We equip and fly unmanned aircraft for a pipeline operator whose stations have no runways.
We need a petrol-electric drone that takes off and lands vertically and covers the distance on a fixed wing.

1. Volume: 40 aircraft a year.
2. Take-off mass 150 kg, with 40 kg of payload (camera included) and an hour's fuel. Empty mass 105 kg, camera included.
3. At 150 kg it hovers with at least 30% more lift in hand, for three minutes in all per flight. Losing one lift drive must still allow a controlled landing.
4. Cruise at 110 to 140 km/h on petrol, for eight hours with the camera alone.
5. Flight and landing loads of 2.5 g at 150 kg.
6. Assembled, it stands on a pad 8 m wide and 4 m long, and passes under a 1.7 m door. Taken apart with hand tools, it travels in a van with 3.5 m of load length.
7. It carries our camera turret: 3 kg, 200 mm wide, four M5 holes on a 100 mm circle, 24 V, Ethernet. The turret must see ahead and straight down, and stay 250 mm clear of the pad.
8. It carries a payload module 250 mm wide, 500 mm long and 100 mm high, loaded from below and held by M5 bolts at its sides. We make the brackets.
9. It works in rain and sun, and spilled petrol must not harm it or collect in it.
10. One control on the outside cuts lift power and engine, without a tool and without software.

The maker is a light-aircraft workshop. It has machining, sheet-metal and tube work, woodworking, welding, plastics forming and moulding, printing, painting and electronics assembly, with the usual suppliers of castings, forgings, extrusions, engines and avionics. It lays up no composites.

## Design

## What 150 kg asks of rotors and wing

The aircraft weighs 1,472 N, and 3,680 N at 2.5 g. The wing has about 3.1 m². At 110 km/h the air's pressure is 572 Pa, so the lift coefficient is 1,472 / (572 × 3.1) = 0.83, which leaves some room before the stall. If lift is ten times drag and the propeller is 70% efficient, cruise takes 6.4 kW at 110 km/h and 8.2 kW at 140.

## Eight rotors to hover, one propeller to travel

Tilting rotors would save a propeller. But all 8 kW of cruise would then pass through generator and motors for hours, and each tilt joint would carry a pod's 570 N. I keep the two jobs apart: an 18 kW two-stroke drives a pusher directly, and electric rotors work only near the ground. The pusher also leaves the nose to the camera.

Four lift rotors would be simpler, but losing one leaves a corner with no lift. Eight, in pairs one above the other, leave half a corner. Each carries 184 N in hover and an estimated 285 N at its peak.

The motors drive the rotors directly. At 64 rpm/V, 16 N m takes 107 A. Speed needs 4,600 / 64 = 72 V and resistance another 7, against 82 V from loaded packs. Their continuous rating is 10 N m, about what hover takes.

Every motor leans inward by 7 degrees, which gives yaw. With the blade hands chosen, blade drag works against the lean: 0.121 m of arm less 0.056 leaves 0.065. That is weak, so the aircraft hovers with its nose into the wind.

## Booms, tail and the places where it parts

Two booms at 1,167 mm from the centre carry the rotor pods and the tail. A flat tailplane between them would stand about 870 mm high, in the propeller's stream from 409 to 1,171 mm, and would need fins as well. An inverted V climbs over the stream, ties the booms together and steers both pitch and yaw.

A half wing in one piece with its boom would be a cross some 3.4 by 2.9 m. I part the wing at the fuselage side and outside the boom. The longest load is then a boom with its inner panel: 2.94 m, or 3.18 m with a rotor turned lengthwise.

## A metal skeleton under formed skins

Without lay-up, metal carries the bending and plastic gives the shape. This costs mass.

- **Inner spar:** 7075-T6 box, 30 × 60 × 3 mm. At the root it sees 1,460 N m; at the lock bolt's hole that is 1,460,000 / 6,470 mm³ = 226 MPa, under half of yield. It slides 306 mm into a centre spar.
- **Outer spar:** milled 7075-T6, tapered, with a kinked tongue that sets the dihedral.
- **Boom spine:** 6061-T6 box, 40 × 70 × 1.2 mm. A rear pod at full thrust gives 570 N × 0.872 m / 4,890 mm³ = 102 MPa. Bolted cheeks carry the bending past the spar's window.
- **Wing skins:** 1.2 mm ASA, bonded to a grid of rigid foam. Compression at 2.5 g is estimated at 6.6 MPa, and aircraft practice asks for 1.5 times the load, 9.9 MPa. With gaps of 46 and 40 mm between the foam's webs, inner and outer wing would buckle at an estimated 7 to 9. The gaps are therefore at most 37 and 32 mm, which raises that to 10.8 to 14, for about 0.7 kg. At worst that is 9% in hand, and sun softens ASA: the sum must be redone for a hot skin, and the webs set closer if it fails. Cables and rear tube run between the webs, since a groove along a web would leave the skin above it unheld.

Sealed birch plywood makes the fuselage frames, and two plywood trusses carry the firewall, so the skins need not.

## Legs, camera and payload

The main legs are 12 mm 7075-T6 plate rolled to a 100 mm radius, because hard plate needs a wide bend. I estimate 420 MPa at the knee at 2.5 g, of 500 at yield. The camera hangs on rubber bobbins just ahead of the stiff nose leg, so flexing main legs don't lower it.

Two 20 mm square tubes run through the bay. Each takes 490 N at 2.5 g. With all of it at the worst bolt hole, between frames 228 mm apart, that makes 24 N m, and 38 MPa. Belly doors open on a space 284 mm wide and 600 mm long.

## Petrol kept low and apart

A 36-litre polyethylene tank lies in sponge near the centre of gravity, since a moulding varies in size. Pick-up, vent, drain and level sender share one flange under its sump, reached through the payload doors. Pump and header tank hang under the rear deck, with the power electronics on top. The belly is PET, which petrol doesn't attack, and a slotted hatch lets out what leaks behind the tank. The engine hangs on four rubber mounts whose washers hold it if the rubber fails.

## The smaller axes

An aileron at full throw needs about 926 Pa × 0.43 m × 0.063² m² × 0.3 = 0.5 N m. The ruddervators are much the same. Each of the eight has its own servo of 4 N m rated and 6 peak, through a one-to-one link. Throttle drive (0.8 N m) and turret drives (0.6 N m) come with their bought units.

## Making forty a year

Large skins are vacuum-formed over one tool each, with 1.5 degrees of draft on fuselage and booms. Small curved pieces with screw bosses are sintered from nylon powder, which needs no tool. Frames are routed flat; box spars, tubes and channels are sawn from stock. Control surfaces have a constant section, so one extruded polycarbonate profile serves each kind. Motors, rotors, engine, servos, batteries, radio and connectors are bought.

## Power, signals and the stop

Four 12-cell packs, two in series, hold 3.2 kWh. Heavy leads run over the tank and through the wing to the controllers, whose fins stand out in the open air. They lie mostly beyond the rotors' edge, so their cooling in hover is to be tested. Two CAN buses reach every controller and servo. Keyed plugs join themselves as wing and tail slide home.

The stop button sits on a flat in the nose cap's crown. It opens the contactors' coils and the supply of ignition and fuel pump by wire. Its lead has a plug under the top hatch, so that the cap comes off; unplugged, it stops everything too.

## Building and servicing it

Frames, centre spar and tank go together first, then nose leg, tray, trusses and firewall, then engine, skins and main legs. Booms slide in with their inner panels, followed by outer wings and tail; each joint has a lock bolt. Rotors and propeller go on last. The battery hatch has brass inserts for daily opening, servos come out on their hatches, and boom shells unscrew.

## Against the brief

1. **40 a year:** the processes suit it; the hours they take are still to be added up; not costed.
2. **Mass: missed.** Empty with camera and cables it is an estimated 117 kg, not 105. With 40 kg of payload and an hour's fuel it is 157 kg. At 150 kg the module must stay near 30 kg. No cheap change saves 12 kg: does the buyer accept that, or want a dearer, lighter structure?
3. **Hover:** the estimated lift of 231 kg is 1.54 times the weight. Hover draws 440 A × 89 V = 39 kW, so 80% of the packs lasts 3.9 minutes. With one rotor lost and the opposite corner eased to match, six-eighths of the lift is 173 kg, above the motors' continuous rating. At 150 kg the hardest-worked motors take 13.9 N m each, against 10: how long they bear it must be worked out. Lift and time are met by calculation; control after a failure is to be tested.
4. **Cruise:** missed at top speed. At 0.45 kg/kWh, 26.6 kg of petrol lasts about nine hours at 110 km/h, but only 7.2 at 140. Both are to be tested. Eight hours at 140 take 8.2 × 0.45 × 8 = 29.5 kg, or 40 litres, and the tank's frames leave it no room to grow. A second tank of 6 litres in the payload bay, which is empty on such flights, would give 31 kg of petrol, 5% to spare, at 148 kg without the new tank itself. But the 24 V supply's 0.36 kW burns up to 1.3 kg in eight hours, before the generator's losses, and recharging the packs takes more, so this tank must be sized anew within the 2 kg left. The model doesn't have it: its hold on the rails, its vent and the way its petrol gets up to the pump have to be worked out, and consumption and weight checked.
5. **2.5 g:** the stresses worked out here stay under yield at 150 kg; leg drop, wing skins and the glue between payload tubes and frames are to be tested. At 157 kg the leg rises to about 440 MPa. At 1.5 times the load, as asked of the skins, its knee passes yield with 420 × 1.5 = 630 MPa: there it may bend but not break, which the drop must show. As 630 also passes the plate's strength of about 570, it needs a sum of its plastic bending first, or a 13 mm leg, at 630 × (12/13)² = 537 MPa.
6. **Size:** met: 6.90 m wide of 8, 3.52 m long of 4 with the probe, 1.47 m high of 1.7; longest load 3.18 m of 3.5.
7. **Camera:** met, 280 mm clear against 250, and it tilts from ahead to past straight down.
8. **Module:** met, with about 119 mm of height for 100.
9. **Weather and petrol:** not yet met at the engine's cushions; the rest is to be tested. The 0.6 mm gap between the payload doors is too little for a leak at the sump to leave by, so each door has five 6 mm drain holes along its inner edge, below the sump. The engine's cushions are silicone, which swells in petrol: they need fluorosilicone or a drip shield.
10. **Stop:** met. Only about 480 mm separates the fuselage from the rotor tips, too little to reach a button in its side with rotors turning. On the nose cap it lies about 750 mm from them, where a person ahead of the rotors can reach it. Its head stands proud there, and a bird that struck it could cut all power in flight: that risk stays open until the head gets a fixed guard ring, which the model lacks. The aircraft may not be released without the second tank, that guard, the cushions' change or shield, and the buyer's answer on mass.

design.py (build123d, millimetres) builds the pieces and their assembly, and ends with product, the parts list, where each made piece names the folder of its shop programs. Part 1 of 5:

FILE: design.py
"""150 kg petrol-electric VTOL fixed-wing drone: eight lift rotors on two booms, a pusher engine, an inverted-V tail.

x runs along the span (the left wing is +x), y aft, z up.
"""
import math
from bisect import bisect
from contextlib import contextmanager
from functools import cache
from itertools import accumulate

from build123d import *


BOND, SEAT = 0.1, 0.2  # glue line; a glued round seat over its tube
SPLIT = 0.09  # half the glue line between two halves of a formed skin
SEAM = 0.3  # gap between neighbouring panels
DRAFT = 1.5  # degrees, on the sides, crown and keel of formed shells
PILOT, PASS = 2.3, 3.2  # pilot and clearance hole of a 2.9 tapping screw
BIG_PILOT, BIG_PASS = 3.1, 4.3  # the same for 3.9
INSERT, FLANGED_INSERT = (4, 6), (4.5, 9, 1)  # M3, under the covers that are opened every day: diameter, length; barrel, flange and its thickness

# ---- Fuselage. Rows: y, half width, bottom, top, height of the widest line, half width of the flat belly, fullness above, below
BELLY = 460
HULL = (
    (-1216, 8, 542, 558, 550, 0, 2, 2),
    (-1195, 45, 521, 594, 550, 5, 2, 2.2),
    (-1135, 104, 495, 657, 553, 25, 2, 2.5),
    (-1020, 171, 471, 741, 556, 80, 2, 2.8),
    (-850, 222, BELLY, 797, 560, 130, 2.05, 3),
    (-560, 247, BELLY, 821, 610, 156, 2.3, 2.9),
    (-280, 256, BELLY, 834, 660, 172, 2.65, 2.7),
    (-124, 258, BELLY, 860, 660, 172, 2.85, 2.7),
    (10, 259, BELLY, 905, 660, 172, 2.9, 2.65),
    (150, 259, BELLY, 922, 660, 172, 2.9, 2.6),
    (400, 252, BELLY, 933, 660, 168, 2.7, 2.4),
    (480, 246, BELLY, 935, 664, 130, 2.6, 2.3),
    (600, 226, 496, 932, 700, 90, 2.5, 2.3),
    (745, 178, 564, 911, 760, 40, 2.4, 2.3),
    (820, 150, 602, 899, 780, 20, 2.4, 2.3),
    (900, 122, 656, 880, 790, 10, 2.4, 2.3),
    (965, 88, 712, 864, 790, 0, 2.4, 2.3),
)
HULL_WALL = 2
NOSE_Y, CAP_Y, CHIN_Y, HATCH_Y, COWL_Y, TAIL_CONE_Y = HULL[0][0], -848, -280, -124, 745, HULL[-1][0]
WAIST = 660  # the seam between the tub and what lies on it

# ---- Booms. Rows: y, half width, half height, fullness
BOOM_X, BOOM_Z = 1167, 866
POD_Y = (-778, 1202)
BOOM = tuple((y, a, -h, h, 0, 0, n, n) for y, a, h, n in (
    (-990, 5, 5, 2.5), (-965, 25, 27, 3.5), (-900, 56, 58, 4.5), (-840, 77, 77, 5), (POD_Y[0], 82, 82, 5.5), (-715, 77, 79, 5),
    (-650, 63, 66, 5), (-570, 47, 53, 5.5), (-480, 42, 51, 6), (900, 42, 51, 6), (1000, 49, 56, 5.5), (1075, 64, 71, 5),
    (1140, 78, 79, 5), (POD_Y[1], 82, 82, 5.5), (1265, 78, 79, 5), (1330, 68, 65, 4), (1420, 59, 55, 3), (1840, 47, 44, 2.2)))
SHOE = (BOOM[-1], (2100, 38, -29, 43, 7, 0, 2, 2), (2180, 27, -17, 37, 10, 0, 2, 2), (2208, 13, -2, 24, 11, 0, 2, 2), (2214, 4, 7, 15, 11, 0, 2, 2))
BOOM_WALL, BOOM_SPLIT_Y, SHOE_Y = 1.2, 500, BOOM[-1][0]

# ---- Wings and tail. Rows: x along the panel, leading edge y, trailing edge y, height above and depth below the chord as parts of it
WING_WALL, EDGE = 1.2, 1.5  # EDGE: half the thickness of a trailing edge
TRAILING_BEND = (3.5, 5)  # a skin curls into the trailing edge: how far ahead it begins, and its radius
INCIDENCE, DIHEDRAL, TAIL_SLOPE = 1.8, 2.1, 30
ROOT_X, OUTER_X = 319, 1212
INNER = ((ROOT_X + SEAM, -40, 606, 0.1, 0.09), (520, -30, 580, 0.103, 0.066), (780, -18, 546, 0.107, 0.047), (1124, -2, 501, 0.113, 0.038))
OUTER = ((0, 6, 494, 0.092, 0.03), (2040, 102, 398, 0.092, 0.03))
TIP = (OUTER[-1], (2097, 115, 395, 0.092, 0.03), (2154, 140, 393, 0.092, 0.031), (2196, 174, 391, 0.09, 0.034), (2226, 216, 390, 0.08, 0.038), (2239, 275, 389, 0.06, 0.04))
TAIL = ((-1145, 1870, 2105, 0.064, 0.064), (-78, 1870, 2105, 0.064, 0.064))
INNER_FOIL, OUTER_FOIL, TAIL_FOIL = ((0.32, 0.75), (0.38, 0.75)), ((0.32, 0.75), (0.15, 0.25)), ((0.19, 0.23),) * 2  # crest, and start of the straight flank; above, below
INNER_AT = Pos(0, 0, 848) * Rot(-INCIDENCE, 0, 0)
SPAN_AT = Pos(OUTER_X, 0, 852) * Rot(0, -DIHEDRAL, 0)
OUTER_AT = SPAN_AT * Rot(-INCIDENCE, 0, 0)
TAIL_ROOT_Z, TAIL_TOP_Z, TAIL_BEND_R = 869, 1450, 60
TAIL_AT = Pos(BOOM_X, 0, TAIL_ROOT_Z) * Rot(0, TAIL_SLOPE, 0)

# ---- Spars and ribs
# At 2.5 g the wing's root bends with 1,460 N m: 230 MPa in the inner spar, 190 MPa in the outer one.
SPAR_Y, DOWEL_Y = 140, 290  # both lie level, at the height of the boom's axis
INNER_SPAR = (30, 60, 3, 3)  # box sections: width, height, wall, corner radius
CENTRE_SPAR = (36, 66, 2.8, 2)
DOWEL, DOWEL_SLEEVE = (20, 2), (23, 1.3)  # tubes: diameter, wall
END_PLUG = (12, 4, 10)  # the lead-in on a spar or tube: long, taper a side, and how far it goes in
INNER_SPAR_X, DOWEL_X = (1 + END_PLUG[0], BOOM_X + 42), (170, OUTER_X + 12)
TONGUE_THICK, TONGUE_HIGH, TONGUE_X = 23.6, 53.6, 880  # the outer spar's root, which slides into the inner spar
SPAR_ROOT, SPAR_TIP = (-12, 34), (-8, 10)  # the outer spar's lower and upper edge
SPAR_WEB, SPAR_FLANGE, SPAR_CORNER = 2, (5, 2), 4.5  # flanges: at the root, and from the ailerons on, where they bear 120 MPa
RIB, ROOT_RIB, ROOT_WINDOW_Y = 3, 6, (-8, 60)
INNER_RIB_X = (INNER[0][0] + ROOT_RIB / 2, INNER[-1][0] - ROOT_RIB / 2)
STUB_RIB_X = ROOT_X - ROOT_RIB / 2
PLUG_D, PLUG_NOSE, PLUG_LONG, SOCKET_LONG, PLUG_KEY = 16, (10.8, 9), 22, 28, (2, 1.2)  # blind-mate connectors at the field joints; key: wide, high
FRONT_POWER_Y, REAR_POWER_Y, SIGNAL_Y = (80, 102), (200, 224), 250
SPIGOT = 12  # how far a wing tip or tail shoe reaches into the skins

# ---- Wing cores and webs
# The skins are bonded to a grid of rigid foam. At 2.5 g a skin bears 6.6 MPa; between two webs of the grid it buckles at 10.8 to 14.
# With the webs that close it, the outer wing has a torsional stiffness of 300 to 1,700 N m2: full aileron at 35 m/s twists it by 1.7 degrees.
CORE_NOSE, CORE_TAIL, CORE_GAP = 4, 25, 0.3  # a core ends so far inside the leading edge, the trailing edge and a rib
INNER_CORE_X, OUTER_CORE_X = 350, 45  # where they begin, behind the plugs
INNER_WAYS, INNER_WAY_DEEP, OUTER_WAY = ((73, 86), (94, 108), (194, 206), (217, 229), (243, 256)), 36, (14, 18)  # grooves for the cables, clear of the webs along the spar: y from and to; wide, deep
INNER_BAY, OUTER_BAY, CORE_WEB, CORE_RIM, CORE_R = (27, 37), (19, 32), 5, 7, 8.2  # between two webs, beside the spar and beyond; a web; round the edge; in a bay's corners
OUTER_LANE = (263, 278)  # the servos' cables, at the root and at the ailerons, between the same two webs
WEB = 2

# ---- Control surfaces and their servos
SURFACE_LONG, SURFACE_PITCH, SURFACE_WALL = 430, 434.5, 1
HINGE_AHEAD, HINGE_GAP = 55, 2.5  # from the trailing edge to the hinge; from the surface's nose to the skin
HINGE_ROD, HINGE_BORE = 3, 3.3
AILERON_X, RUDDER_X = 1141, -978  # the first of three hinge ribs
OUTER_RIB_X = (ROOT_RIB / 2, *(AILERON_X + k * SURFACE_PITCH for k in range(3)))
STIFFENER_X = (290, 580, 860, *OUTER_RIB_X[1:])  # in the outer spar
HATCH_X, HATCH_LONG, HATCH_THICK, HATCH_EDGE = (-100, 24), 101, WING_WALL + BOND, 6
SERVO_FRAME, SERVO_LEDGE = 6, 3
SERVO, SERVO_X, SERVO_AHEAD, SHAFT_AHEAD = (46, 40, 20), -4.5, 7, 37  # case, its output face, and from the hatch's front to case and shaft
SERVO_LUGS = ((-51, -24), (-51, 4), (-40, 15), (-10, 15))  # from the shaft at the output face
SHAFT_Z = HATCH_THICK + SERVO[2] / 2
ARM, HORN_THICK, HORN_SLOT, HORN_REACH = 26.4, 4, 4.2, 18
EYE_D, EYE_WIDE, PIN_D = 9, 6, 4
BLISTER_X, BLISTER_WIDE, BLISTER_DEEP, BLISTER_WALL = 4, 21, 27, 1.4
WINGS = {  # rows, section, first hinge rib, from the hinge to the hatch, the blister's overhang, throw in degrees
    "aileron": (OUTER, OUTER_FOIL, AILERON_X, 60, 34, 20),
    "ruddervator": (TAIL, TAIL_FOIL, RUDDER_X, 17, 0, 25),
}

# ---- Tail, inside
TAIL_SPAR, TAIL_SPAR_Y, TAIL_SPAR_END = (20, 0.9), 1911, -26
TAIL_JOINER, TAIL_JOINER_IN = (18, 2), 90
TAIL_TUBE, TAIL_TUBE_Y, TAIL_BOLT_Y = (36, 1.5), (1300, 1945), 1900
BUSH_LONG, BUSH_BORE, SHOE_WALL, SHOE_SLEEVE, TAIL_BOLT_SEAT = 60, 9, 2, 42, 30
TAIL_CABLE_Y = 2005

# ---- Booms, inside
SPINE, SPINE_Y = (40, 70, 1.2, 2), (-882, 1440)  # a pod at full thrust bends it to 100 MPa
FORMER, JOINT_FORMER = 4, 12
FORMER_Y, NOSE_FORMER_Y, TAIL_FORMER_Y = (-470, -150, 860), -874, (1430, SHOE_Y - 10)
WING_FORMER_Y = 345
SHELL_SCREW_GAP = 8  # from the seam between front and rear shells to the screw on each side of it
TUBE_PLUG_Y, TUBE_PLUG = (1306, 1430), 10
BOOM_NOTCHES = ((52, 110, 11), (SPAR_Y - 16, SPAR_Y + 16, 31), (190, DOWEL_Y + 12, 11))  # ways through the shells' sides: y from, to, half height
NOTCH_R, LOCK_HOLE = 3, 12
# A cheek on each side carries the spine's bending past the spar's window, and bears on spar and rear tube. Both front motors at full thrust
# bend it with 530 N m: 65 MPa in the cheeks, and 115 MPa at the edge of the lock bolt's hole (75 in hover).
CHEEK, CHEEK_Y, CHEEK_HIGH, CHEEK_FLAT, CHEEK_BOLT_Y = 3, (-10, 330), (92, 62), 35, (5, 316)  # high: at the spar and at the ends
CHEEK_WINDOWS = ((22, 100, 16), (180, 228, 16))  # y from, to, half height
MOUNT_WIDE, MOUNT_EAR, MOUNT_PITCH, MOUNT_BORE, SLEEVE = 62, (22, 6), 74, 36, (10, 1.8)
ESC, ESC_FROM, ESC_LUG, JUMPER_HOLE = (130, 56, 26), 430, 6, 30  # motor controller: long, high, thick
ESC_FINS, ESC_PLAY = (5, 3, 11), 0.6  # pitch, gap and depth of its fins, which stand out through the shells

# ---- Lift motors and rotors
CANT, CANT_Z = 7, 79  # each motor leans inward, about the point where it leaves the pod
MOTOR_D, MOTOR_HIGH, MOTOR_BASE, MOTOR_HOLE = 126, 51, 33, 134  # base: how far it lies under that point
MOTOR_BOLTS, MOTOR_SEAT = 60, 3  # 4 x M5 on a 60 circle
BOSS_D, BOSS_HIGH, HUB_D, HUB_HIGH, HUB_BOLTS, HUB_PILOT, CLAMP = 44, 7, 46, 14, 30, 10, 3  # 4 x M4 on a 30 circle
ROTOR_ANGLE = (45, -45)  # as parked, front and rear on the left
LIFT_BLADE = (  # 36 x 11.5 inch: radius, leading edge, chord, thickness, angle
    (23, 14, 28, 11, 0), (46, 14, 28, 11, 4), (70, 17, 42, 10, 16), (100, 22, 78, 10, 22), (135, 24, 92, 9.5, 20), (200, 23, 84, 8, 14.5),
    (290, 20, 66, 6, 10), (380, 16, 48, 4.2, 7.5), (435, 13, 37, 3.2, 6.5), (457, 8, 25, 2.4, 6))

# ---- Fuselage, outside
SCREW_PITCH, CAP_SCREW_Y, COWL_SCREW_Y = 55, -859, 755
SIDE_PANEL, ARMING_PANEL, PANEL_R = (-722, -300, 514, 636), (-322, -197, 690, 768), 8  # y from, to, z from, to
BAY_X, BAY_Y = 156, (-250, 378)
PITOT, PITOT_SHANK = (6, 90), (8, 20)  # the probe in the nose, and its end in the cap: diameter, length
SWITCH_PANEL, WELL_X, WELL_WALL = (-654, -540, 560, 630), 205, 3  # a well in the right side, for use with the rotors at rest
STOP_BUTTON, TOGGLES = (-1115, 22, 2), ((-630, -597, -564), 12)  # y, thread, and how deep the button's flat lies in the nose cap's crown; the toggles are ignition, lift power and master switch
REAR_HATCH, HATCH_SLOTS = (-105, 105, 502, 704), (60, 5, 14, 6)  # in the belly behind the legs: x and y from and to; its slots: long, wide, pitch, rows
FILLER, FILLER_SAG = (520, 610, 24), 0.6  # in the right side: y, z, diameter; how far the skin curves under its nut
INLET = ((548, 764), (640, 796), (640, 716))  # the engine bay's cooling inlet, seen from the side
INLET_DEEP = 26
SCOOP_Y, SCOOP_X, SCOOP_Z, SCOOP_FLARE, SCOOP_R = (830, 948), (40, 198), (736, 846), 12, 14
CARB_SLOT, PIPE_SLOT = (855, 911, 104), (840, 930, 130)  # in the cowl: y from, to, half width; the lower one keeps 24 from the hot pipes

# ---- Fuselage, inside
LIP, LIP_DEEP = 4, HULL_WALL + BOND
BOSS, BOSS_DEEP = 8, 11  # round a tapping screw in a printed piece: diameter, and depth under the skin's outside
FRAME, JOINT_FRAME = 6, 9
LEG_FRAME_Y, BAY_FRAME_Y, TANK_FRAME_Y, GEAR_FRAME_Y, FIREWALL_Y = -764, -109, 392, 478, 722
NOSE_RING_Y, RING_SPLIT = (-868, -826), -24
HATCH_RING_Y, COWL_RING_Y = (-144, BAY_FRAME_Y - FRAME / 2 - BOND), (FIREWALL_Y + FRAME / 2 + BOND, 766)
HATCH_SCREWS = ((-837, 48), (-134, 28))  # y, degrees round the hull
HATCH_LUG_Y, HATCH_LUG = (-770, -530, -295), (24, 15, 16)  # on each sill, for the screws in the top hatch's long edges: long, deep, high
SPAR_FRAME_Y = tuple(y + side * ((wide + FRAME) / 2 + BOND) for y, side, wide in ((SPAR_Y, -1, CENTRE_SPAR[0]), (SPAR_Y, 1, CENTRE_SPAR[0]), (DOWEL_Y, -1, DOWEL_SLEEVE[0])))
ROOT_BOLT_X, LOCK_BLOCK = 295, (20, 20, 30)  # the bolt that locks an inner spar in the fuselage, from below
SILL_Z, SILL_WIDE = (655, 664), 22
# Two trusses carry the firewall from the tank frame and the rear spar frame. At 2.5 g a chord bears 400 N, 3 MPa; the skins need take none of it.
BEARER_X, BEARER_CHORD, BEARER_POST, BEARER_Z = 140, 24, 16, (542, 852)  # z: its foot and its top
FOOT_TENON, FIREWALL_TENONS, MORTISE_END = (546, 570), ((700, 730), (810, 840)), 2.5  # z from and to; a mortise is longer at each end, for the cutter
RAIL, RAIL_X, RAIL_Z, RAIL_Y = (20, 20, 1.5, 1.5), 165, 486, (LEG_FRAME_Y - FRAME / 2, TANK_FRAME_Y + FRAME / 2)
PAYLOAD_BOLT_Y = (-200, -40, 70, 220)  # holes in each rail for a payload's M5 bolts
BAY_TOP, BAY_LEDGE, BAY_LAP = 590, 6, 14
# The tank stands clear of its frames, in sponge: a moulding may be 1% off, and grows with heat and petrol. The packs lie between the same pads.
PAD, PAD_GAP = (60, 14, 6), 4
TRIM, TRIM_GAP, TRIM_X = (50, 12, 7, 6), 5, 158  # a sponge channel on a frame's edge: long, wide, thick over the edge, and its legs
TANK, TANK_Z, TANK_R, TANK_WALL = (430, 190), 711, 30, 3  # 36 litres
TANK_Y = (BAY_FRAME_Y + FRAME / 2 + PAD_GAP, TANK_FRAME_Y - FRAME / 2 - PAD_GAP)
TANK_BEAD, FLOOR_BEAD_END = (70, 30, 7), 290  # stiffening beads: x, radius, depth; those in the floor end short of the sump, so that all of it drains
TANK_INLET, BARB = (-60, 750, 20), 20  # high in the rear wall: x, z, diameter; a barb's length
# Pick-up, level sender, vent and water drain are one flange under the sump. It is unscrewed from below, through the payload doors.
SUMP_Y, SUMP, SUMP_BORE, SUMP_HOLE, SUMP_BOLTS, SUMP_SEAL = 320, (68, 8), 36, 42, 56, (40, 2.5)  # ring: diameter, thickness; 6 x M4 on a 56 circle; O-ring
OUTLET_PLATE, OUTLET_BODY, OUTLET_BORE, OUTLET_DROP, OUTLET_REACH = 4, (38, 17), 3.2, 12, 38  # its barbs lie so far under the ring, and reach so far aft
OUTLET_WAYS = {"vent": (-7, -6, 8, 191), "drain": (0, 8, 0, 0), "feed": (7, -6, 9, 14)}  # x, y, and the standpipe's diameter and height
HOSE, FILLER_HOSE, VENT_OUTLET, VENT_BUSH, VENT_PROUD = 6, 16, (500, -132), 10, 25  # the vent's hose leaves the belly at this y and angle round the hull, and stands out
DRAIN_OUTLET, DRAIN_VALVE = (540, -128), (10, 14)  # the same for the drain's valve; its diameter and length
DUCT_X, DUCT_Z = 128, 827  # the cable way over the tank
SHIELD, FIREWALL_BUSH = 0.5, 16
FIREWALL_WAYS = {"fuel": (70, 635, HOSE), "pump": (30, 600, 6), "engine": (115, 690, 6), "generator": (-80, 690, 8)}  # x, z, and the one line that each bush seals
TRAY, TRAY_X, TRAY_Y, TRAY_Z = 6, 206, (-705, -294), RAIL_Z + RAIL[1] / 2
PACK, PACK_Y = (92, 205, 112), -417.5  # 12S 18 Ah
STOP, STOP_SCREW_X, STRAP = (16, 2, 380), 55, (40, 1.5)
SIDE_STOP, SIDE_STOP_Y, SIDE_STOP_SCREW = (16, 2, 60), PACK_Y - 60, 20
SHELF_Y, BRIDGE_Y, REAR_DECK_Y = (-272, -150), (-700, -620), (552, 712)
STRIP, KEEL_STRIP_Y = (24, 2), (-715, -286)  # behind the butt seams of chin and back: wide, thick
POWER_BOARD, POWER_BOARD_AT = (150, 140), (80, -620)
FLIGHT_BOARD, FLIGHT_BOARD_AT = (90, 70), (-52, -620)
POWER_PLUGS = {"right wing": (-52, 60), "generator": (-26, 60), "stop": (0, 60), "engine": (26, 60), "left wing": (52, 60),
               "switches": (44, 22), "generator link": (26, 2), "pack monitor": (52, 2), "master switch": (-21, -28),
               "flight board": (-52, -60), "battery": (-22, -60), "radio": (14, -60), "gimbal": (46, -60)}
FLIGHT_PLUGS = {"receiver": (-22, -27), "radio": (0, -27), "power board": (22, -27), "air data": (-34, 10), "fuel level": (-34, -10)}
BOARD_THICK, BOARD_LIFT, BOARD_EDGE = 1.6, 6, 5
# The flight board's 45 g float at 37 Hz on four bobbins of 0.6 N/mm: an eighth of the engine's 108 Hz gets through.
BOARD_DAMPER = (8, 15, 4.5)  # diameter, height, and depth of the thread at each end
LUG, LUG_THICK, UNIT_LUG = 6, 2.5, 3
UNITS = {  # boxed units: size, and place on what carries them (x, y or z, turn)
    "Backup battery": ((138, 50, 44), (-132, -622, 90)),
    "Contactor box": ((300, 100, 80), (0, -211, 0)),
    "Data radio": ((110, 64, 28), (0, -660, 0)),
    "Satellite receiver": ((56, 56, 20), (-130, -660, 0)),
    "Air data unit": ((50, 40, 20), (130, -660, 0)),
    "Ignition unit": ((100, 64, 30), (0, 678, 0)),
    "Fuel pump": ((70, 44, 44), (55, 585, 0)),
    "Header tank": ((90, 56, 56), (-56, 585, 0)),
}
GENERATOR, GENERATOR_Y, GENERATOR_BOLTS, FAN = (190, 90, 62), 660, (88, 20), (60, 15)  # on the rear deck, in the air from both inlets
BRIDGE_UNITS, FUEL_UNITS = ("Data radio", "Satellite receiver", "Air data unit"), ("Fuel pump", "Header tank")
ARMING_PLUG = (-22, 59, 22)  # on the contactor box's left end: y, height, diameter

# ---- Legs
# At 2.5 g a main leg bears 1,560 N: 420 MPa at its knee, and 180 MPa in the beam. At 157 kg it is 440 MPa, of the 500 at which it yields.
LEG_Y, LEG_THICK, LEG_WIDE, LEG_SLOPE, LEG_Z = 435, 12, (78, 68), 55, 467  # LEG_Z: the underside of its root
LEG_ROOT_X, LEG_KNEE_X, LEG_TOE_X = 40, 214, 604
LEG_BEND = 100  # inside radius at knee and foot, which the hard plate bears
LEG_BOLT_X, LEG_BOLT_Y, LEG_BOLT_WAY, NUT_BAR = (62, 112), (-20, 20), 16, (20, 15, 64)  # bolted from below, through holes in the belly
LEG_BOLTS = [(x, y) for x in LEG_BOLT_X for y in LEG_BOLT_Y]
LEG_HOLE = ((132, -40), (208, -40), (193, 40), (132, 40))
BEAM, BEAM_X, BEAM_BOLTS, BEAM_BOLT_Z = (80, 50, 4), 165, (-135, -20, 20, 135), 510  # channel
NOSE_LEG = ((-811, 0), (-738, 0), (-738, 10), (-782, 16), (-722, BELLY), (-722, 636), (-757, 636), (-757, BELLY))
NOSE_LEG_THICK, NOSE_LEG_SLOT = 15, (-761, -719)
# Two channels take the nose leg's drag to the rails and the sills: 425 N at its foot make 1,560 N on each, and 110 MPa.
CROSS_BEAM, CROSS_BEAM_X = (25, 30, 3), (175, 205)
CROSS_BEAM_Z = (RAIL_Z, SILL_Z[0] - BOND - CROSS_BEAM[0] / 2)
CLEAT, CLEAT_Z, NOSE_BOLTS, CLEAT_BOLTS = (35, 4, 178), sum(CROSS_BEAM_Z) / 2, (22, 55), (22, 22)  # angle; bolts from its corner and its middle

# ---- Gimbal. Its roll axis is a fine stage inside the ball
GIMBAL_AT, BALL_R, YOKE_R, YOKE_WIDE, BALL_WIDE = (0, -922, 372), 92, 101, 196, 138
DRUM_R, DRUM_Z, GIMBAL_TOP, GIMBAL_HOLE = 65, (70, 98), 113, 138
GIMBAL_BOLTS, DAMPER = 100, (16, 15)  # 4 x M5 on a 100 circle
BRACKET_WIDE, BRACKET_THICK, BRACKET_BEND, BRACKET_TOP = 110, 4, 5, 599
COLLAR_Y = -895  # the nose cap is slotted to slide off past the gimbal; a collar closes the slot from here aft
LENSES = ((-23, -12, 66, 66, 0), (33, -31, 42, 42, 0), (-17, 44, 42, 32, 20), (31, 33, 52, 28, -62))  # x, z, long, wide, turn

# ---- Engine and propeller
CRANK_Z, CYLINDER_Y, CARB_X, TRUMPET_Z, THROTTLE_Z = 790, 885, 69, 988, 872
# The engine's plate is caught between two cushions on each stud, which runs through the firewall, a steel sleeve and two snubbing washers to a lock nut.
# At 400 N/mm along a stud and 200 across, weight and full torque move a head by 1 mm, and by 2 at 2.5 g. The cowl is 10 from the baffles, and 5 from plate and carburettors.
ENGINE_BOLTS, ENGINE_PLATE, ENGINE_LUG, STUD = (106, 62), 6, 15, (30, 1.5, 55)  # stud: base, its thickness, length
CUSHION, CUSHION_NECK, ISOLATOR_SLEEVE, SNUBBER = (30, 12), 16, (11, 1.3), 2  # diameter, and height as squeezed; sleeve: diameter, wall
FINS, FIN_X, FIN_THICK = (88, 84), range(66, 170, 10), 2.5
BAFFLE, BAFFLE_X, BAFFLE_GAP, BAFFLE_SCREW, BAFFLE_HOLE = 0.5, 108, 2, 22, 24  # bright sheet between the fins and the cowl
PIPE, PIPE_X, PIPE_TOP, PIPE_PATH = (32, 1.2), 72, 742, (104, 64, 45, 62)  # down, bend radius, bend angle, on
PIPE_FLANGE, PIPE_BOLTS, GASKET = 4, 25, 1
PROP_Y, PROP_HUB, PROP_PILOT, PROP_BOLTS, PROP_ANGLE, PROP_PLATE = 1008, (84, 40), 12, 54, 43, 4  # 6 x M6 on a 54 circle
SPINNER_HIGH = 50
PUSHER_BLADE = (  # 30 x 20 inch
    (42, 22, 44, 26, 22), (72, 26, 54, 20, 37), (115, 34, 72, 15, 35), (170, 35, 78, 11, 27), (240, 27, 64, 8, 20),
    (310, 16, 46, 5.5, 15.5), (355, 6, 31, 4, 13.5), (381, -12, 9, 2, 12))


# ================================================================ Lofted shapes
LOW, HIGH, MID = Align.MIN, Align.MAX, Align.CENTER
UP, DOWN = (MID, MID, LOW), (MID, MID, HIGH)


def sin(degrees):
    return math.sin(math.radians(degrees))


def cos(degrees):
    return math.cos(math.radians(degrees))


def tan(degrees):
    return math.tan(math.radians(degrees))


LEAN = tan(DRAFT)


def solve(rises, low, high):
    """Where a rising function passes 0."""
    for _ in range(30):
        low, high = (low, (low + high) / 2) if rises((low + high) / 2) > 0 else ((low + high) / 2, high)
    return (low + high) / 2


@cache
def fairing(rows):
    """How far each row lies along the body, and how its sizes change there without overshooting."""
    steps = [math.hypot(b[0] - a[0], max(abs(v - u) for u, v in zip(a[1:4], b[1:4]))) for a, b in zip(rows, rows[1:])]
    rates = [[(v - u) / h for u, v in zip(a, b)] for a, b, h in zip(rows, rows[1:], steps)]
    inner = [[2 * p * q / (p + q) if p * q > 0 else 0 for p, q in zip(a, b)] for a, b in zip(rates, rates[1:])]
    return [0, *accumulate(steps)], [rates[0], *inner, rates[-1]]


def row_along(rows, s):
    run, slopes = fairing(rows)
    k = min(max(bisect(run, s) - 1, 0), len(rows) - 2)
    h = run[k + 1] - run[k]
    t = (s - run[k]) / h
    return [(1 + 2 * t) * (1 - t) ** 2 * a + t * (1 - t) ** 2 * h * p + t * t * (3 - 2 * t) * b + t * t * (t - 1) * h * q
            for a, b, p, q in zip(rows[k], rows[k + 1], slopes[k], slopes[k + 1])]


@cache
def run_to(rows, y):
    return solve(lambda s: row_along(rows, s)[0] - y, -12, fairing(rows)[0][-1] + 20)


@cache
def station(rows, y):
    """The faired row at y."""
    return row_along(rows, run_to(rows, y))


def stations(rows, start, end, pitch):
    """Evenly spaced places from start to end: a loft through uneven sections bulges."""
    a, b = run_to(rows, start), run_to(rows, end)
    count = max(round((b - a) / pitch), 2)
    return [start, *(row_along(rows, a + (b - a) * k / count)[0] for k in range(1, count)), end]


def fullness(row, x, z):
    """Under 1 inside the section of that row, over 1 outside."""
    _, half, bottom, top, mid, flat, above, below = row
    wide, high = abs(x) + LEAN * abs(z - mid), abs(z - mid) + LEAN * abs(x) * (mid > BELLY)
    if z >= mid:
        return (wide / half) ** above + (high / (top - mid)) ** above
    return (max(wide - flat, 0) / (half - flat)) ** below + (high / (mid - bottom)) ** below


def hull(rows, y, angle, centre=None):
    """The point of a body's outside at y, in that direction from its widest line (or from the height centre), and its normal."""
    row, c, s, step = station(rows, y), cos(angle), sin(angle), 0.05
    centre = row[4] if centre is None else centre
    r = solve(lambda r: fullness(row, r * c, centre + r * s) - 1, 0, 400)
    x, z = r * c, centre + r * s
    normal = Vector(fullness(row, x + step, z) - fullness(row, x - step, z),
                    fullness(station(rows, y + step), x, z) - fullness(station(rows, y - step), x, z),
                    fullness(row, x, z + step) - fullness(row, x, z - step))
    return Vector(x, y, z), normal.normalized()


@cache
def girth(rows, y, count=56):
    """Points and normals all round a body at y, from the keel on."""
    return [hull(rows, y, 360 * k / count - 90) for k in range(count)]


def ring(rows, y, depth=0.0, level=True, thick=0.0):
    """Points all round a body, depth under its outside; they stay at y if level, else they move in with the wall. thick: of a flat frame that must fit there."""
    spots = girth(rows, y)
    at = y if level else y - depth * sum(n.Y for _, n in spots) / len(spots)
    along = [Vector(0, 1, 0) - n * n.Y for _, n in spots]
    depths = [depth + abs(n.Y) * thick / 2 for _, n in spots]
    return [p - n * d + t * ((at - y + d * n.Y) / t.Y) for (p, n), t, d in zip(spots, along, depths)]


def hoop(points, start=0):
    """A closed smooth wire through points."""
    points = points[start:] + points[:start]
    return Wire([Edge.make_spline(points, periodic=True, parameters=list(range(len(points) + 1)))])


@cache
def body(rows, start, end, depth=0.0, seam=0):
    """The solid of a body from start to end, depth under its outside. seam: the quarter turn from the keel at which its face closes."""
    pitch = 40 if rows is HULL and start > NOSE_Y else 24
    rings = [ring(rows, y, depth, level=False) for y in stations(rows, start, end, pitch)]
    return Solid.make_loft([hoop(points, seam * len(points) // 4) for points in rings])


def block(x0, x1, y0, y1, z0, z1):
    return Solid.make_box(x1 - x0, y1 - y0, z1 - z0, Plane((x0, y0, z0)))


def flank(row, foil, side, u):
    """Height of a wing's upper (side 1) or lower (-1) surface at the part u of its chord: an elliptic nose, a parabola, a straight flank."""
    crest, straight = foil[side < 0]
    rise = row[3 + (side < 0)] * (row[2] - row[1])
    if u < crest:
        return side * (EDGE + rise) * math.sqrt(max(1 - (1 - u / crest) ** 2, 0))
    bend = 1 / ((straight - crest) * (2 - straight - crest))
    return side * (EDGE + rise * (1 - bend * (u - crest) ** 2 if u < straight else 2 * bend * (straight - crest) * (1 - u)))


def foil_point(row, foil, side, u, depth=0.0):
    """The point depth under a wing's surface."""
    chord, a, b = row[2] - row[1], max(u - 1e-4, 0), u + 1e-4
    way = Vector(0, (b - a) * chord, flank(row, foil, side, b) - flank(row, foil, side, a)).normalized() if u else Vector(0, 0, side)
    return Vector(row[0], row[1] + u * chord, flank(row, foil, side, u)) + Vector(0, way.Z, -way.Y) * (side * depth)


def foil_side(row, foil, side, depth=0.0, blunt=0.0):
    """One surface of a wing's section, from the nose to blunt before the trailing edge: a curve and a straight."""
    straight = foil[side < 0][1]
    points = [foil_point(row, foil, side, straight * (k / 14) ** 2, depth) for k in range(15)]
    end = foil_point(row, foil, side, 1 - blunt / (row[2] - row[1]), depth)
    ways = [Vector(0, 0, side) * abs(points[1].Z), (end - points[-1]).normalized() * (straight * (row[2] - row[1]) / 7)]
    return [Edge.make_spline(points, ways, parameters=list(range(15)), scale=False), Edge.make_line(points[-1], end)]


def foil_wire(row, foil, depth=0.0, blunt=0.0):
    """A wing's whole section."""
    above, below = (foil_side(row, foil, side, depth, blunt) for side in (1, -1))
    return Wire([*above, Edge.make_line(above[1] @ 1, below[1] @ 1), *below[::-1]])


def half_wire(row, foil, side, depth, past):
    """Half of a wing's section, carried on past the chord with draft; the skin is bent round at the trailing edge."""
    curve, straight = foil_side(row, foil, side, depth, TRAILING_BEND[0])
    end, way, r = straight @ 1, straight % 1, TRAILING_BEND[1] - depth
    nose, tail = curve @ 0, end + Vector(0, way.Z, -way.Y) * (side * r) + Vector(0, cos(4), side * sin(4)) * r
    edges, deep = [curve, straight, Edge.make_tangent_arc(end, way, tail)], past + TRAILING_BEND[1]
    corners = [tail, Vector(row[0], tail.Y + deep * tan(3), -side * deep), Vector(row[0], nose.Y - deep * tan(3), -side * deep), nose]
    return Wire([*edges, *(Edge.make_line(a, b) for a, b in zip(corners, corners[1:]))])


def panel_rows(rows, past=0.0):
    ends = rows[0][0] - past, rows[-1][0] + past
    return [station(rows, x) for x in (ends if len(rows) == 2 else stations(rows, *ends, 100))]


@cache
def panel_half(rows, foil, side, depth=0.0, past=1.0, skirt=0.0):
    """Half of a wing panel as a solid that runs past the chord and past its ends."""
    return Solid.make_loft([half_wire(row, foil, side, depth, past + skirt) for row in panel_rows(rows, past)], ruled=len(rows) == 2)


@cache
def root_blend(past=2.0, count=64):
    """Rings of points on the inside of the fuselage's back, from the wing's root section out over the hull."""
    middle, half, arc = (HATCH_Y + COWL_Y) / 2, (COWL_Y - HATCH_Y) / 2, 4.2  # arc: mm of hull in a degree

    def inside(y, angle):
        point, normal = hull(HULL, y, angle, WAIST)
        return point - normal * HULL_WALL

    def foot(turn):
        return Vector(middle - half * cos(turn), 45 * arc * (1 + math.tanh(2.4 * sin(turn)) / math.tanh(2.4)))

    def root(x, turn):
        row, side = station(INNER, x), 1 if turn < 180 else -1
        u = (1 - cos(turn)) / 2 * (1 - 8 / (row[2] - row[1]))
        point = foil_point(row, INNER_FOIL, side, u, HULL_WALL)
        return (INNER_AT * Pos(point.X, point.Y, point.Z * min(abs(turn - 180) / 8, 1))).position

    lines = []
    for turn in (360 * k / count for k in range(count)):
        spot, a = foot(turn), root(ROOT_X + past, turn)
        out = (spot - Vector(a.Y, 45 * arc)).normalized()

        def beyond(mm):
            return inside(spot.X + out.X * mm, (spot.Y + out.Y * mm) / arc)

        b = beyond(0)
        start = ((root(ROOT_X, turn) - a).normalized() + Vector(0, -cos(turn), math.tanh(6 * sin(turn))) * LEAN).normalized()
        finish, reach = (b - beyond(-1)).normalized(), (b - a).length
        handles = [0.55 * math.hypot((b - a).dot(way), 0.3 * reach) / (1 + 0.65 * start.dot(finish)) for way in (start, finish)]
        curve = Edge.make_bezier(a, a + start * handles[0], b - finish * handles[1], b)
        lines.append([*(curve @ (k / 12) for k in range(13)), *(beyond(curve.length * k / 12) for k in range(1, 7))])
    return [list(points) for points in zip(*lines)]


def thickened(rings, wall, thick=0.0):
    """The same rings, wall further out; thick: of a flat frame that must fit inside."""
    def normal(i, j):
        across = rings[i][(j + 1) % len(rings[i])] - rings[i][j - 1]
        return across.cross(rings[min(i + 1, len(rings) - 1)][j] - rings[max(i - 1, 0)][j]).normalized()
    return [[point + (n := normal(i, j)) * (wall - abs(n.Y) * thick / 2) for j, point in enumerate(points)] for i, points in enumerate(rings)]


def wall_between(inner, outer):
    """The solid between two lofts through the same number of wires."""
    faces = [Shell.make_loft(wires).face() for wires in (inner, outer, (inner[0], outer[0]), (inner[-1], outer[-1]))]
    return Solid(Shell(faces)).fix()


@cache
def back_shell():
    """The left half of the fuselage's back with its wing root, before trimming."""
    return wall_between(*([hoop(points, len(points) // 4) for points in rings] for rings in (root_blend(), thickened(root_blend(), HULL_WALL))))


def shell_wires(rows, start, end, depth, seam):
    return [hoop(points := ring(rows, y, depth), seam * len(points) // 4) for y in stations(rows, start, end, min(30 if rows is HULL else 34, (end - start) / 3))]


@cache
def shell(rows, start, end, depth, wall, seam=0):
    """A wall that follows a body from start to end, depth under its outside."""
    return wall_between(*(shell_wires(rows, start, end, under, seam) for under in (depth + wall, depth)))


@cache
def back_room(thick=0.0):
    """The room inside that half, less the glue line; thick: of a flat frame that must fit in it."""
    rings = thickened(root_blend(), -BOND, thick)
    rings[0] = [Vector(root_blend()[0][0].X, p.Y, p.Z) for p in rings[0]]
    wires = [hoop(points, len(points) // 4) for points in rings]
    far = hoop([Vector(-200, p.Y, p.Z) for p in rings[-1]], len(rings[-1]) // 4)
    return Solid(Shell([Face(wires[0]), Shell.make_loft(wires).face(), Shell.make_loft([wires[-1], far]).face(), Face(far)])).fix()


def pin(at, way, d, length):
    """A round tool that reaches length each way from at."""
    way = Vector(way).normalized()
    return Solid.make_cylinder(d / 2, 2 * length, Plane(Vector(at) - way * length, z_dir=way))


def prism(face, way, length):
    return Solid.extrude(face, Vector(way) * length)


def polygon(points, radius=0.0):
    """A flat face with rounded corners."""
    face = Face(Wire.make_polygon([Vector(p) for p in points]))
    face = face if face.normal_at().Z >= 0 else -face
    return face.fillet_2d(radius, face.vertices()) if radius else face


def pane(x0, x1, y0, y1, radius=0.0):
    return polygon([(x0, y0), (x1, y0), (x1, y1), (x0, y1)], radius)


def upward(wire):
    face = Face(wire)
    return face if face.normal_at().Z > 0 else -face


def plate(outline, thick, windows=(), holes=()):
    """A flat piece about z = 0: an outline, less windows and round holes (x, y, diameter)."""
    with BuildPart() as part:
        with BuildSketch():
            add(outline)
            for window in windows:
                add(window, mode=Mode.SUBTRACT)
            for x, y, d in holes:
                with Locations((x, y)):
                    Circle(d / 2, mode=Mode.SUBTRACT)
        extrude(amount=thick / 2, both=True)
    return part.part


def tube(d, wall, length):
    """A round tube along z, from 0."""
    with BuildPart() as part:
        with BuildSketch():
            Circle(d / 2)
            Circle(d / 2 - wall, mode=Mode.SUBTRACT)
        extrude(amount=length)
    return part.part


def box_tube(size, length):
    """A box section (width, height, wall, corner radius) along z, from 0."""
    w, h, wall, r = size
    with BuildPart() as part:
        with BuildSketch():
            RectangleRounded(w, h, r)
            Rectangle(w - 2 * wall, h - 2 * wall, mode=Mode.SUBTRACT)
        extrude(amount=length)
    return part.part


def turned(profile):
    """A round piece about z from its half section (radius, z)."""
    with BuildPart() as part:
        with BuildSketch(Plane.XZ):
            add(polygon(profile))
        revolve(axis=Axis.Z)
    return part.part


def handed(part):
    """The other hand of a piece."""
    return part.mirror(Plane.YZ)


def along_x(x, y=0.0, z=0.0):
    """The place of a piece whose z points along +x, its x aft and its y up."""
    return Plane((x, y, z), x_dir=(0, 1, 0), z_dir=(1, 0, 0)).location


def along_y(y, x=0.0, z=0.0):
    """The place of a piece whose z points forward, its x along +x and its y up."""
    return Plane((x, y, z), x_dir=(1, 0, 0), z_dir=(0, -1, 0)).location


def facing(at, way):
    return Plane(Vector(at), z_dir=Vector(way)).location


def spot(place, *point):
    return (place * Pos(*point)).position


def bearing(place, *way):
    return spot(place, *way) - place.position


# ================================================================ Wings and tail
def wing_skin(rows, foil, side, cuts=()):
    """The upper (1) or lower (-1) skin of a panel, less openings that go through along z."""
    with BuildPart() as part:
        add(panel_half(rows, foil, side))
        add(panel_half(rows, foil, side, WING_WALL, 2), mode=Mode.SUBTRACT)
        add(block(rows[0][0], rows[-1][0], -100, 2200, *sorted((side * SPLIT, side * 100))), mode=Mode.INTERSECT)
        for cut in cuts:
            add(prism(cut, (0, 0, side), 100), mode=Mode.SUBTRACT)
    return part.part


def rib_outline(row, foil, thick=RIB):
    """A rib that fits inside the skins, cut off where the trailing edge gets too thin."""
    depth, chord = WING_WALL + BOND + thick * 0.008, row[2] - row[1]
    blunt = solve(lambda d: flank(row, foil, 1, 1 - d / chord) - flank(row, foil, -1, 1 - d / chord) - 2 * depth - 3.5, 0, 60)
    return upward(Plane.YZ.to_local_coords(foil_wire((0, *row[1:]), foil, depth, blunt)))


def rib_window(row, foil, y0, y1, margin=7):
    """A lightening hole and cable way that follows the skins."""
    corners = [(y, flank(row, foil, side, (y - row[1]) / (row[2] - row[1])) - side * margin) for y, side in ((y0, -1), (y1, -1), (y1, 1), (y0, 1))]
    return polygon(corners, min(6, math.floor(min(corners[2][1] - corners[1][1], corners[3][1] - corners[0][1]) / 2.6)))


def level_hole(frame, x, y):
    """Where a level line at the boom's height crosses the rib at x of that panel."""
    a, b = (spot(frame.inverse(), along, y, BOOM_Z) for along in (0, 1))
    point = a + (b - a) * ((x - a.X) / (b.X - a.X))
    return point.Y, point.Z


def spar_hole(centre, w, h, r):
    return Pos(*centre) * Rot(0, 0, INCIDENCE) * pane(-w / 2 - BOND, w / 2 + BOND, -h / 2 - BOND, h / 2 + BOND, r)


def plug_holes(x):
    return [(*level_hole(INNER_AT, x, y), PLUG_D + SEAT) for y in (*FRONT_POWER_Y, *REAR_POWER_Y, SIGNAL_Y)]


@cache
def make_inner_upper_skin_left():
    return wing_skin(INNER, INNER_FOIL, 1)


@cache
def make_inner_lower_skin_left():
    return wing_skin(INNER, INNER_FOIL, -1)


def make_inner_upper_skin_right():
    return handed(make_inner_upper_skin_left())


def make_inner_lower_skin_right():
    return handed(make_inner_lower_skin_left())


def inner_rib(x, thick, plugs=False):
    row = station(INNER, x + thick / 2)
    windows = [spar_hole(level_hole(INNER_AT, x, SPAR_Y), *INNER_SPAR[:2], INNER_SPAR[3]), rib_window(row, INNER_FOIL, DOWEL_Y + 26, row[2] - 95, 9)]
    if plugs:
        windows.append(rib_window(row, INNER_FOIL, *ROOT_WINDOW_Y, 9))
    else:
        windows += [rib_window(row, INNER_FOIL, 45, SPAR_Y - 24, 9), rib_window(row, INNER_FOIL, SPAR_Y + 32, DOWEL_Y - 20, 9)]
    return plate(rib_outline(row, INNER_FOIL), thick, windows, [(*level_hole(INNER_AT, x, DOWEL_Y), DOWEL[0] + SEAT), *(plug_holes(x) if plugs else ())])


def make_inner_root_rib():
    return inner_rib(INNER_RIB_X[0], ROOT_RIB, plugs=True)


def make_inner_end_rib():
    return inner_rib(INNER_RIB_X[1], ROOT_RIB)


def make_inner_spar():
    with BuildPart() as part:
        add(box_tube(INNER_SPAR, INNER_SPAR_X[1] - INNER_SPAR_X[0]))
        add(pin((0, INNER_SPAR[1] / 2, BOOM_X - INNER_SPAR_X[0]), (0, 1, 0), 6.6, 10), mode=Mode.SUBTRACT)
        add(pin((0, -INNER_SPAR[1] / 2, ROOT_BOLT_X - INNER_SPAR_X[0]), (0, 1, 0), 6.6, 10), mode=Mode.SUBTRACT)
    return part.part


def make_lock_block():
    """Bonded in the inner spar, it takes the root bolt's thread."""
    with BuildPart() as part:
        Box(*LOCK_BLOCK)
        add(pin((0, 0, 0), (0, 1, 0), 6, LOCK_BLOCK[1]), mode=Mode.SUBTRACT)
    return part.part


def make_rear_tube():
    return tube(*DOWEL, DOWEL_X[1] - DOWEL_X[0])


def make_spar_plug():
    """It leads the inner spar into the centre spar; its head stands on z = 0."""
    (w, h, wall, r), (long, taper, inside) = INNER_SPAR, END_PLUG
    with BuildPart() as part:
        with BuildSketch():
            RectangleRounded(w, h, r)
        with BuildSketch(Plane.XY.offset(long)):
            RectangleRounded(w - 2 * taper, h - 2 * taper, r)
        loft()
        Box(w - 2 * wall - SEAT, h - 2 * wall - SEAT, inside, align=DOWN)
    return part.part


def make_tube_plug():
    r, bore, (long, taper, inside) = DOWEL[0] / 2, DOWEL[0] / 2 - DOWEL[1] - BOND, END_PLUG
    return turned([(0, -inside), (bore, -inside), (bore, 0), (r, 0), (r - taper, long), (0, long)])


SPAR_END = OUTER_RIB_X[-1] + 8


def spar_edges(x):
    """The outer spar's lower and upper edge, and the thickness of its flanges."""
    root, tip = SPAR_FLANGE
    return [*(a + (b - a) * x / SPAR_END for a, b in zip(SPAR_ROOT, SPAR_TIP)), root + (tip - root) * min(x / AILERON_X, 1)]


def tongue_point(x, z):
    point = spot(SPAN_AT.inverse(), x, 0, BOOM_Z + z)
    return point.X, point.Z

def spar_pockets():
    ends = (12, *STIFFENER_X)
    bays = [polygon([(x, spar_edges(x)[k] + (1 - 2 * k) * spar_edges(x)[2]) for x, k in ((a + 2, 0), (b - 2, 0), (b - 2, 1), (a + 2, 1))], SPAR_CORNER) for a, b in zip(ends, ends[1:])]
    high = TONGUE_HIGH / 2 - 6
    return [polygon([tongue_point(x, z) for x, z in ((TONGUE_X + 22, -high), (BOOM_X - 14, -high), (BOOM_X - 14, high), (TONGUE_X + 22, high))], SPAR_CORNER), *bays]


def spar_outline():
    high, nose = TONGUE_HIGH / 2, TONGUE_X + 14
    return polygon([tongue_point(TONGUE_X, 4 - high), tongue_point(nose, -high), tongue_point(OUTER_X - 24, -high), (-2, SPAR_ROOT[0]), (SPAR_END, SPAR_TIP[0]),
                    (SPAR_END, SPAR_TIP[1]), (-2, SPAR_ROOT[1]), tongue_point(OUTER_X - 24, high), tongue_point(nose, high), tongue_point(TONGUE_X, high - 4)], 5)


LOCK_AT, LOCK_WAY, LOCK_DEEP = (*tongue_point(BOOM_X, TONGUE_HIGH / 2), 0), (-sin(DIHEDRAL), -cos(DIHEDRAL), 0), 20


def make_outer_spar():
    """A tapered channel with stiffeners; its kinked tongue gives the dihedral."""
    with BuildPart() as part:
        add(plate(spar_outline(), TONGUE_THICK))
        for pocket in spar_pockets():
            add(prism(Pos(0, 0, SPAR_WEB - TONGUE_THICK / 2) * pocket, (0, 0, 1), TONGUE_THICK), mode=Mode.SUBTRACT)
        add([pin(LOCK_AT, LOCK_WAY, 6, LOCK_DEEP), pin(LOCK_AT, LOCK_WAY, 5, LOCK_DEEP + 3)], mode=Mode.SUBTRACT)
    return part.part


def hinge_point(kind, x):
    rows, foil = WINGS[kind][:2]
    row = station(rows, x)
    u = 1 - HINGE_AHEAD / (row[2] - row[1])
    return Vector(x, row[2] - HINGE_AHEAD, (flank(row, foil, 1, u) + flank(row, foil, -1, u)) / 2)


@cache
def servo_station(kind, k):
    """The place under the k-th surface's horn, on the flat underside: x along the hinge, y aft, z up; and the hinge's height over it."""
    rows, foil, first = WINGS[kind][:3]
    x = first + (k + 0.5) * SURFACE_PITCH
    hinge, row = hinge_point(kind, x), station(rows, x)
    along, below = hinge_point(kind, x + 100) - hinge, foil_point(row, foil, -1, 0.9)
    up = along.cross(below - foil_point(row, foil, -1, 0.5)).normalized()
    high = (hinge - below).dot(up)
    return Plane(hinge - up * high, x_dir=along, z_dir=up).location, high


def surface_sizes(kind):
    """A control surface's nose radius, half of its wedge angle, and the sweep of its hinge."""
    place, high = servo_station(kind, 0)
    return high, math.degrees(math.atan2(high - EDGE, HINGE_AHEAD)), -math.degrees(math.asin(bearing(place, 1, 0, 0).Y))


def hatch_span(kind):
    """The front and the rear edge of a servo hatch."""
    return -WINGS[kind][3] - HATCH_LONG, -WINGS[kind][3]


def surface_notch(kind):
    ends = [hinge_point(kind, WINGS[kind][2] + x) for x in (RIB / 2, 2 * SURFACE_PITCH - RIB / 2)]
    ahead = surface_sizes(kind)[0] + HINGE_GAP
    return polygon([(ends[0].X, ends[0].Y - ahead), (ends[1].X, ends[1].Y - ahead), (ends[1].X, ends[1].Y + 70), (ends[0].X, ends[0].Y + 70)], 3)


def hatch_openings(kind):
    front, rear = hatch_span(kind)
    corners = [(HATCH_X[0] - 0.5, front - 0.5), (HATCH_X[1] + 0.5, front - 0.5), (HATCH_X[1] + 0.5, rear + 0.5), (HATCH_X[0] - 0.5, rear + 0.5)]
    return [polygon([tuple(spot(servo_station(kind, k)[0], *corner))[:2] for corner in corners], 5) for k in (0, 1)]


@cache
def make_outer_upper_skin_left():
    return wing_skin(OUTER, OUTER_FOIL, 1, [surface_notch("aileron")])


@cache
def make_outer_lower_skin_left():
    return wing_skin(OUTER, OUTER_FOIL, -1, [surface_notch("aileron"), *hatch_openings("aileron")])


def make_outer_upper_skin_right():
    return handed(make_outer_upper_skin_left())


def make_outer_lower_skin_right():
    return handed(make_outer_lower_skin_left())


def hinge_lug(kind, x, outline):
    """A rib that ends in a lug round the hinge, between two surfaces."""
    end = hinge_point(kind, x).Y + surface_sizes(kind)[0] - 1
    with BuildSketch() as sketch:
        add(outline)
        add(pane(end, end + 100, -50, 50), mode=Mode.SUBTRACT)
        fillet(sketch.vertices().group_by(Axis.X)[-1], 3.5)
    return sketch.sketch


def outer_rib(k):
    x, thick = OUTER_RIB_X[k], RIB if k else ROOT_RIB
    row, (low, high, _) = station(OUTER, x + thick / 2), spar_edges(x - thick / 2)
    centre = spot(Rot(INCIDENCE, 0, 0), x, SPAR_Y, (low + high) / 2)
    outline, holes = rib_outline(row, OUTER_FOIL), []
    windows = [spar_hole((centre.Y, centre.Z), TONGUE_THICK + 1.4, high - low, 1.5)]
    if k:
        windows.append(rib_window(row, OUTER_FOIL, SPAR_Y + 26, min(DOWEL_Y + 5, row[2] - 120)))
    else:
        windows += [rib_window(row, OUTER_FOIL, row[1] + 32, SPAR_Y - 24), rib_window(row, OUTER_FOIL, SPAR_Y + 26, SIGNAL_Y - 22)]
        holes += [(*level_hole(OUTER_AT, x, DOWEL_Y), DOWEL[0] + 0.5), (*level_hole(OUTER_AT, x, SIGNAL_Y), PLUG_D + 0.5)]
    if x >= AILERON_X:
        holes.append((*tuple(hinge_point("aileron", x))[1:], HINGE_ROD + SEAT))
    return plate(hinge_lug("aileron", x, outline) if k == 2 else outline, thick, windows, holes)


def make_outer_root_rib():
    return outer_rib(0)


def make_inboard_hinge_rib():
    return outer_rib(1)


def make_middle_hinge_rib():
    return outer_rib(2)


def make_outboard_hinge_rib():
    return outer_rib(3)


def web_face(kind):
    """How far the web's front face lies ahead of the hinge."""
    return surface_sizes(kind)[0] + HINGE_GAP + SEAM + WEB


def closing_web(kind):
    """It stands between the skins ahead of a control surface, from rib to rib, and closes the panel's torsion box."""
    def roof(u):
        return spot(place.inverse(), *foil_point(station(rows, place.position.X), foil, 1, u, WING_WALL + BOND))

    (rows, foil), place = WINGS[kind][:2], servo_station(kind, 0)[0]
    deep = roof(solve(lambda u: roof(u).Y + web_face(kind) - WEB, 0.5, 1)).Z - HATCH_THICK
    return plate(pane(RIB / 2 + 2 * SEAM - SURFACE_PITCH / 2, SURFACE_PITCH / 2 - RIB / 2 - 2 * SEAM, 0, round(deep, 1)), WEB)


def make_aileron_web():
    return closing_web("aileron")


def make_tail_web():
    return closing_web("ruddervator")


@cache
def core_body(rows, foil):
    """The room inside a panel's skins, less the glue line."""
    return Solid.make_loft([foil_wire(row, foil, WING_WALL + BOND, CORE_TAIL - 5) for row in panel_rows(rows, 2)], ruled=len(rows) == 2)


def core_plan(edges, start, end, count):
    """A core seen from above; edges: its front and its rear edge at x."""
    places = [start + (end - start) * k / count for k in range(count + 1)]
    return [(x, edges(x)[0]) for x in places] + [(x, edges(x)[1]) for x in places[::-1]]


def core_bays(edges, start, end, count, spar, gaps):
    """The windows between a core's webs, which lie along the spar, in count rows from start to end."""
    near, wide = gaps
    ends = [near + k * (wide + CORE_WEB) for k in range(9)]
    lanes = [sorted(SPAR_Y + side * (spar / 2 + CORE_WEB + y) for y in (max(far - wide, 0), far)) for side in (1, -1) for far in ends]
    pitch, bays = (end - start + CORE_WEB) / count, []
    for first in (start + k * pitch for k in range(count)):
        for front, rear in lanes:
            (x0, a0, b0), (x1, a1, b1) = ((x, max(front, edges(x)[0] + CORE_RIM), min(rear, edges(x)[1] - CORE_RIM)) for x in (first, first + pitch - CORE_WEB))
            if min(b0 - a0, b1 - a1) > 2 * CORE_R + 2:
                bays.append(polygon([(x0, a0), (x1, a1), (x1, b1), (x0, b0)], CORE_R))
    return bays


def foam_core(room, plan, side, grooves, windows):
    """A core on z = 0, its curved face toward side. Grooves run through it from end to end: width, and (y, depth) at each end."""
    ends = plan[0][0], max(x for x, _ in plan)
    with BuildPart() as part:
        with BuildSketch(Plane.XY.offset(side * BOND / 2)):
            add(polygon(plan))
            add(windows, mode=Mode.SUBTRACT)
        extrude(amount=side * 100)
        add(room, mode=Mode.INTERSECT)
        for wide, *spots in grooves:
            add(Solid.make_loft([(along_x(x) * pane(y - wide / 2, y + wide / 2, -side, side * deep)).outer_wire() for x, y, deep in groove_line(ends, spots, 2)], ruled=True), mode=Mode.SUBTRACT)
    return part.part


def groove_line(ends, spots, past):
    """The middle of a groove's floor (x, y, depth), so far past each end of the core."""
    a, b = (Vector(x, *at) for x, at in zip(ends, spots))
    way = (b - a) / (b.X - a.X)
    return [tuple(a - way * past), tuple(b + way * past)]


def round_points(points, side):
    """The groove that just takes these points: its width, y and depth."""
    low, high = min(point.Y for point in points) - BOND, max(point.Y for point in points) + BOND
    return high - low, (low + high) / 2, max(side * point.Z for point in points) + BOND


def inner_core(side):
    """The upper (1) or lower (-1) half; tube and cables lie in the upper one."""
    def level(y, w, h):
        wide, *at = round_points([spot(INNER_AT.inverse(), 0, y + a * w / 2, BOOM_Z + b * h / 2) for a in (1, -1) for b in (1, -1)], side)
        return wide, at, at

    def edges(x):
        return station(INNER, x)[1] + CORE_NOSE, station(INNER, x)[2] - CORE_TAIL

    start, end = INNER_CORE_X, INNER[-1][0] - ROOT_RIB - CORE_GAP
    ways = [level(DOWEL_Y, DOWEL[0] + 1, DOWEL[0] + 1), *((y1 - y0, *[((y0 + y1) / 2, INNER_WAY_DEEP)] * 2) for y0, y1 in INNER_WAYS)]
    bays = core_bays(edges, start + CORE_RIM, end - CORE_RIM, 3, INNER_SPAR[0] + 2, INNER_BAY)
    return core_body(INNER, INNER_FOIL), core_plan(edges, start, end, 8), side, [level(SPAR_Y, *INNER_SPAR[:2]), *ways * (side > 0)], bays


@cache
def outer_core_at():
    """The plane on which the outer wing's cores lie: the lower skin is flat behind its nose."""
    a, b, c = (foil_point(row, OUTER_FOIL, -1, u, WING_WALL + BOND) for row, u in ((OUTER[0], 0.4), (OUTER[0], 0.9), (OUTER[1], 0.6)))
    up = (c - a).cross(b - a).normalized()
    return Plane(up * a.dot(up), x_dir=Vector(1, 0, 0) - up * up.X, z_dir=up).location


def outer_core(k):
    """The core from the root to the ailerons (0), or ahead of the inner (1) or outer (2) aileron. It is laid over the spar from above."""
    def edges(x):
        return station(OUTER, x)[1] + CORE_NOSE, hinge_point("aileron", x).Y - web_face("aileron") - CORE_GAP if k else station(OUTER, x)[2] - CORE_TAIL

    flat = outer_core_at().inverse()
    start, end = OUTER_RIB_X[k] + RIB / 2 + CORE_GAP if k else OUTER_CORE_X, OUTER_RIB_X[k + 1] - RIB / 2 - CORE_GAP
    spar = [round_points([spot(flat * Rot(INCIDENCE, 0, 0), x, SPAR_Y + a * TONGUE_THICK / 2, z) for a in (1, -1) for z in spar_edges(x)[:2]], 1) for x in (start, end)]
    lane = (OUTER_LANE[1] if k else OUTER_LANE[0], OUTER_LANE[k < 2])
    grooves = [(max(wide for wide, *_ in spar), *(at for _, *at in spar)), (OUTER_WAY[0], *((y, OUTER_WAY[1]) for y in lane))]
    rows, windows = [(edges, start + CORE_RIM, end - CORE_RIM, 4)], []
    if k:
        hatch = flat * servo_station("aileron", k - 1)[0] * Pos(0, hatch_span("aileron")[0])
        windows.append(Pos(0, 0, -hatch.position.Z) * hatch * servo_frame_outline(CORE_GAP))
        servo = windows[0].bounding_box()
        rows = [(edges, start + CORE_RIM, servo.min.X - CORE_WEB, 1), (lambda x: (edges(x)[0], servo.min.Y), servo.min.X, servo.max.X, 1), (edges, servo.max.X + CORE_WEB, end - CORE_RIM, 1)]
    windows += [bay for row in rows for bay in core_bays(*row, TONGUE_THICK + 1, OUTER_BAY)]
    return flat * core_body(OUTER, OUTER_FOIL), core_plan(edges, start, end, 1), 1, grooves, windows


@cache
def make_inner_upper_core_left():
    return foam_core(*inner_core(1))


@cache
def make_inner_lower_core_left():
    return foam_core(*inner_core(-1))


@cache
def make_outer_core_left():
    return foam_core(*outer_core(0))


@cache
def make_middle_core_left():
    return foam_core(*outer_core(1))


@cache
def make_end_core_left():
    return foam_core(*outer_core(2))


def make_inner_upper_core_right():
    return handed(make_inner_upper_core_left())


def make_inner_lower_core_right():
    return handed(make_inner_lower_core_left())


def make_outer_core_right():
    return handed(make_outer_core_left())


def make_middle_core_right():
    return handed(make_middle_core_left())


def make_end_core_right():
    return handed(make_end_core_left())


def tip_body(start, end, depth=0.0, blunt=0.0):
    return Solid.make_loft([foil_wire(station(TIP, x), OUTER_FOIL, depth, blunt) for x in stations(TIP, start, end, 20)])
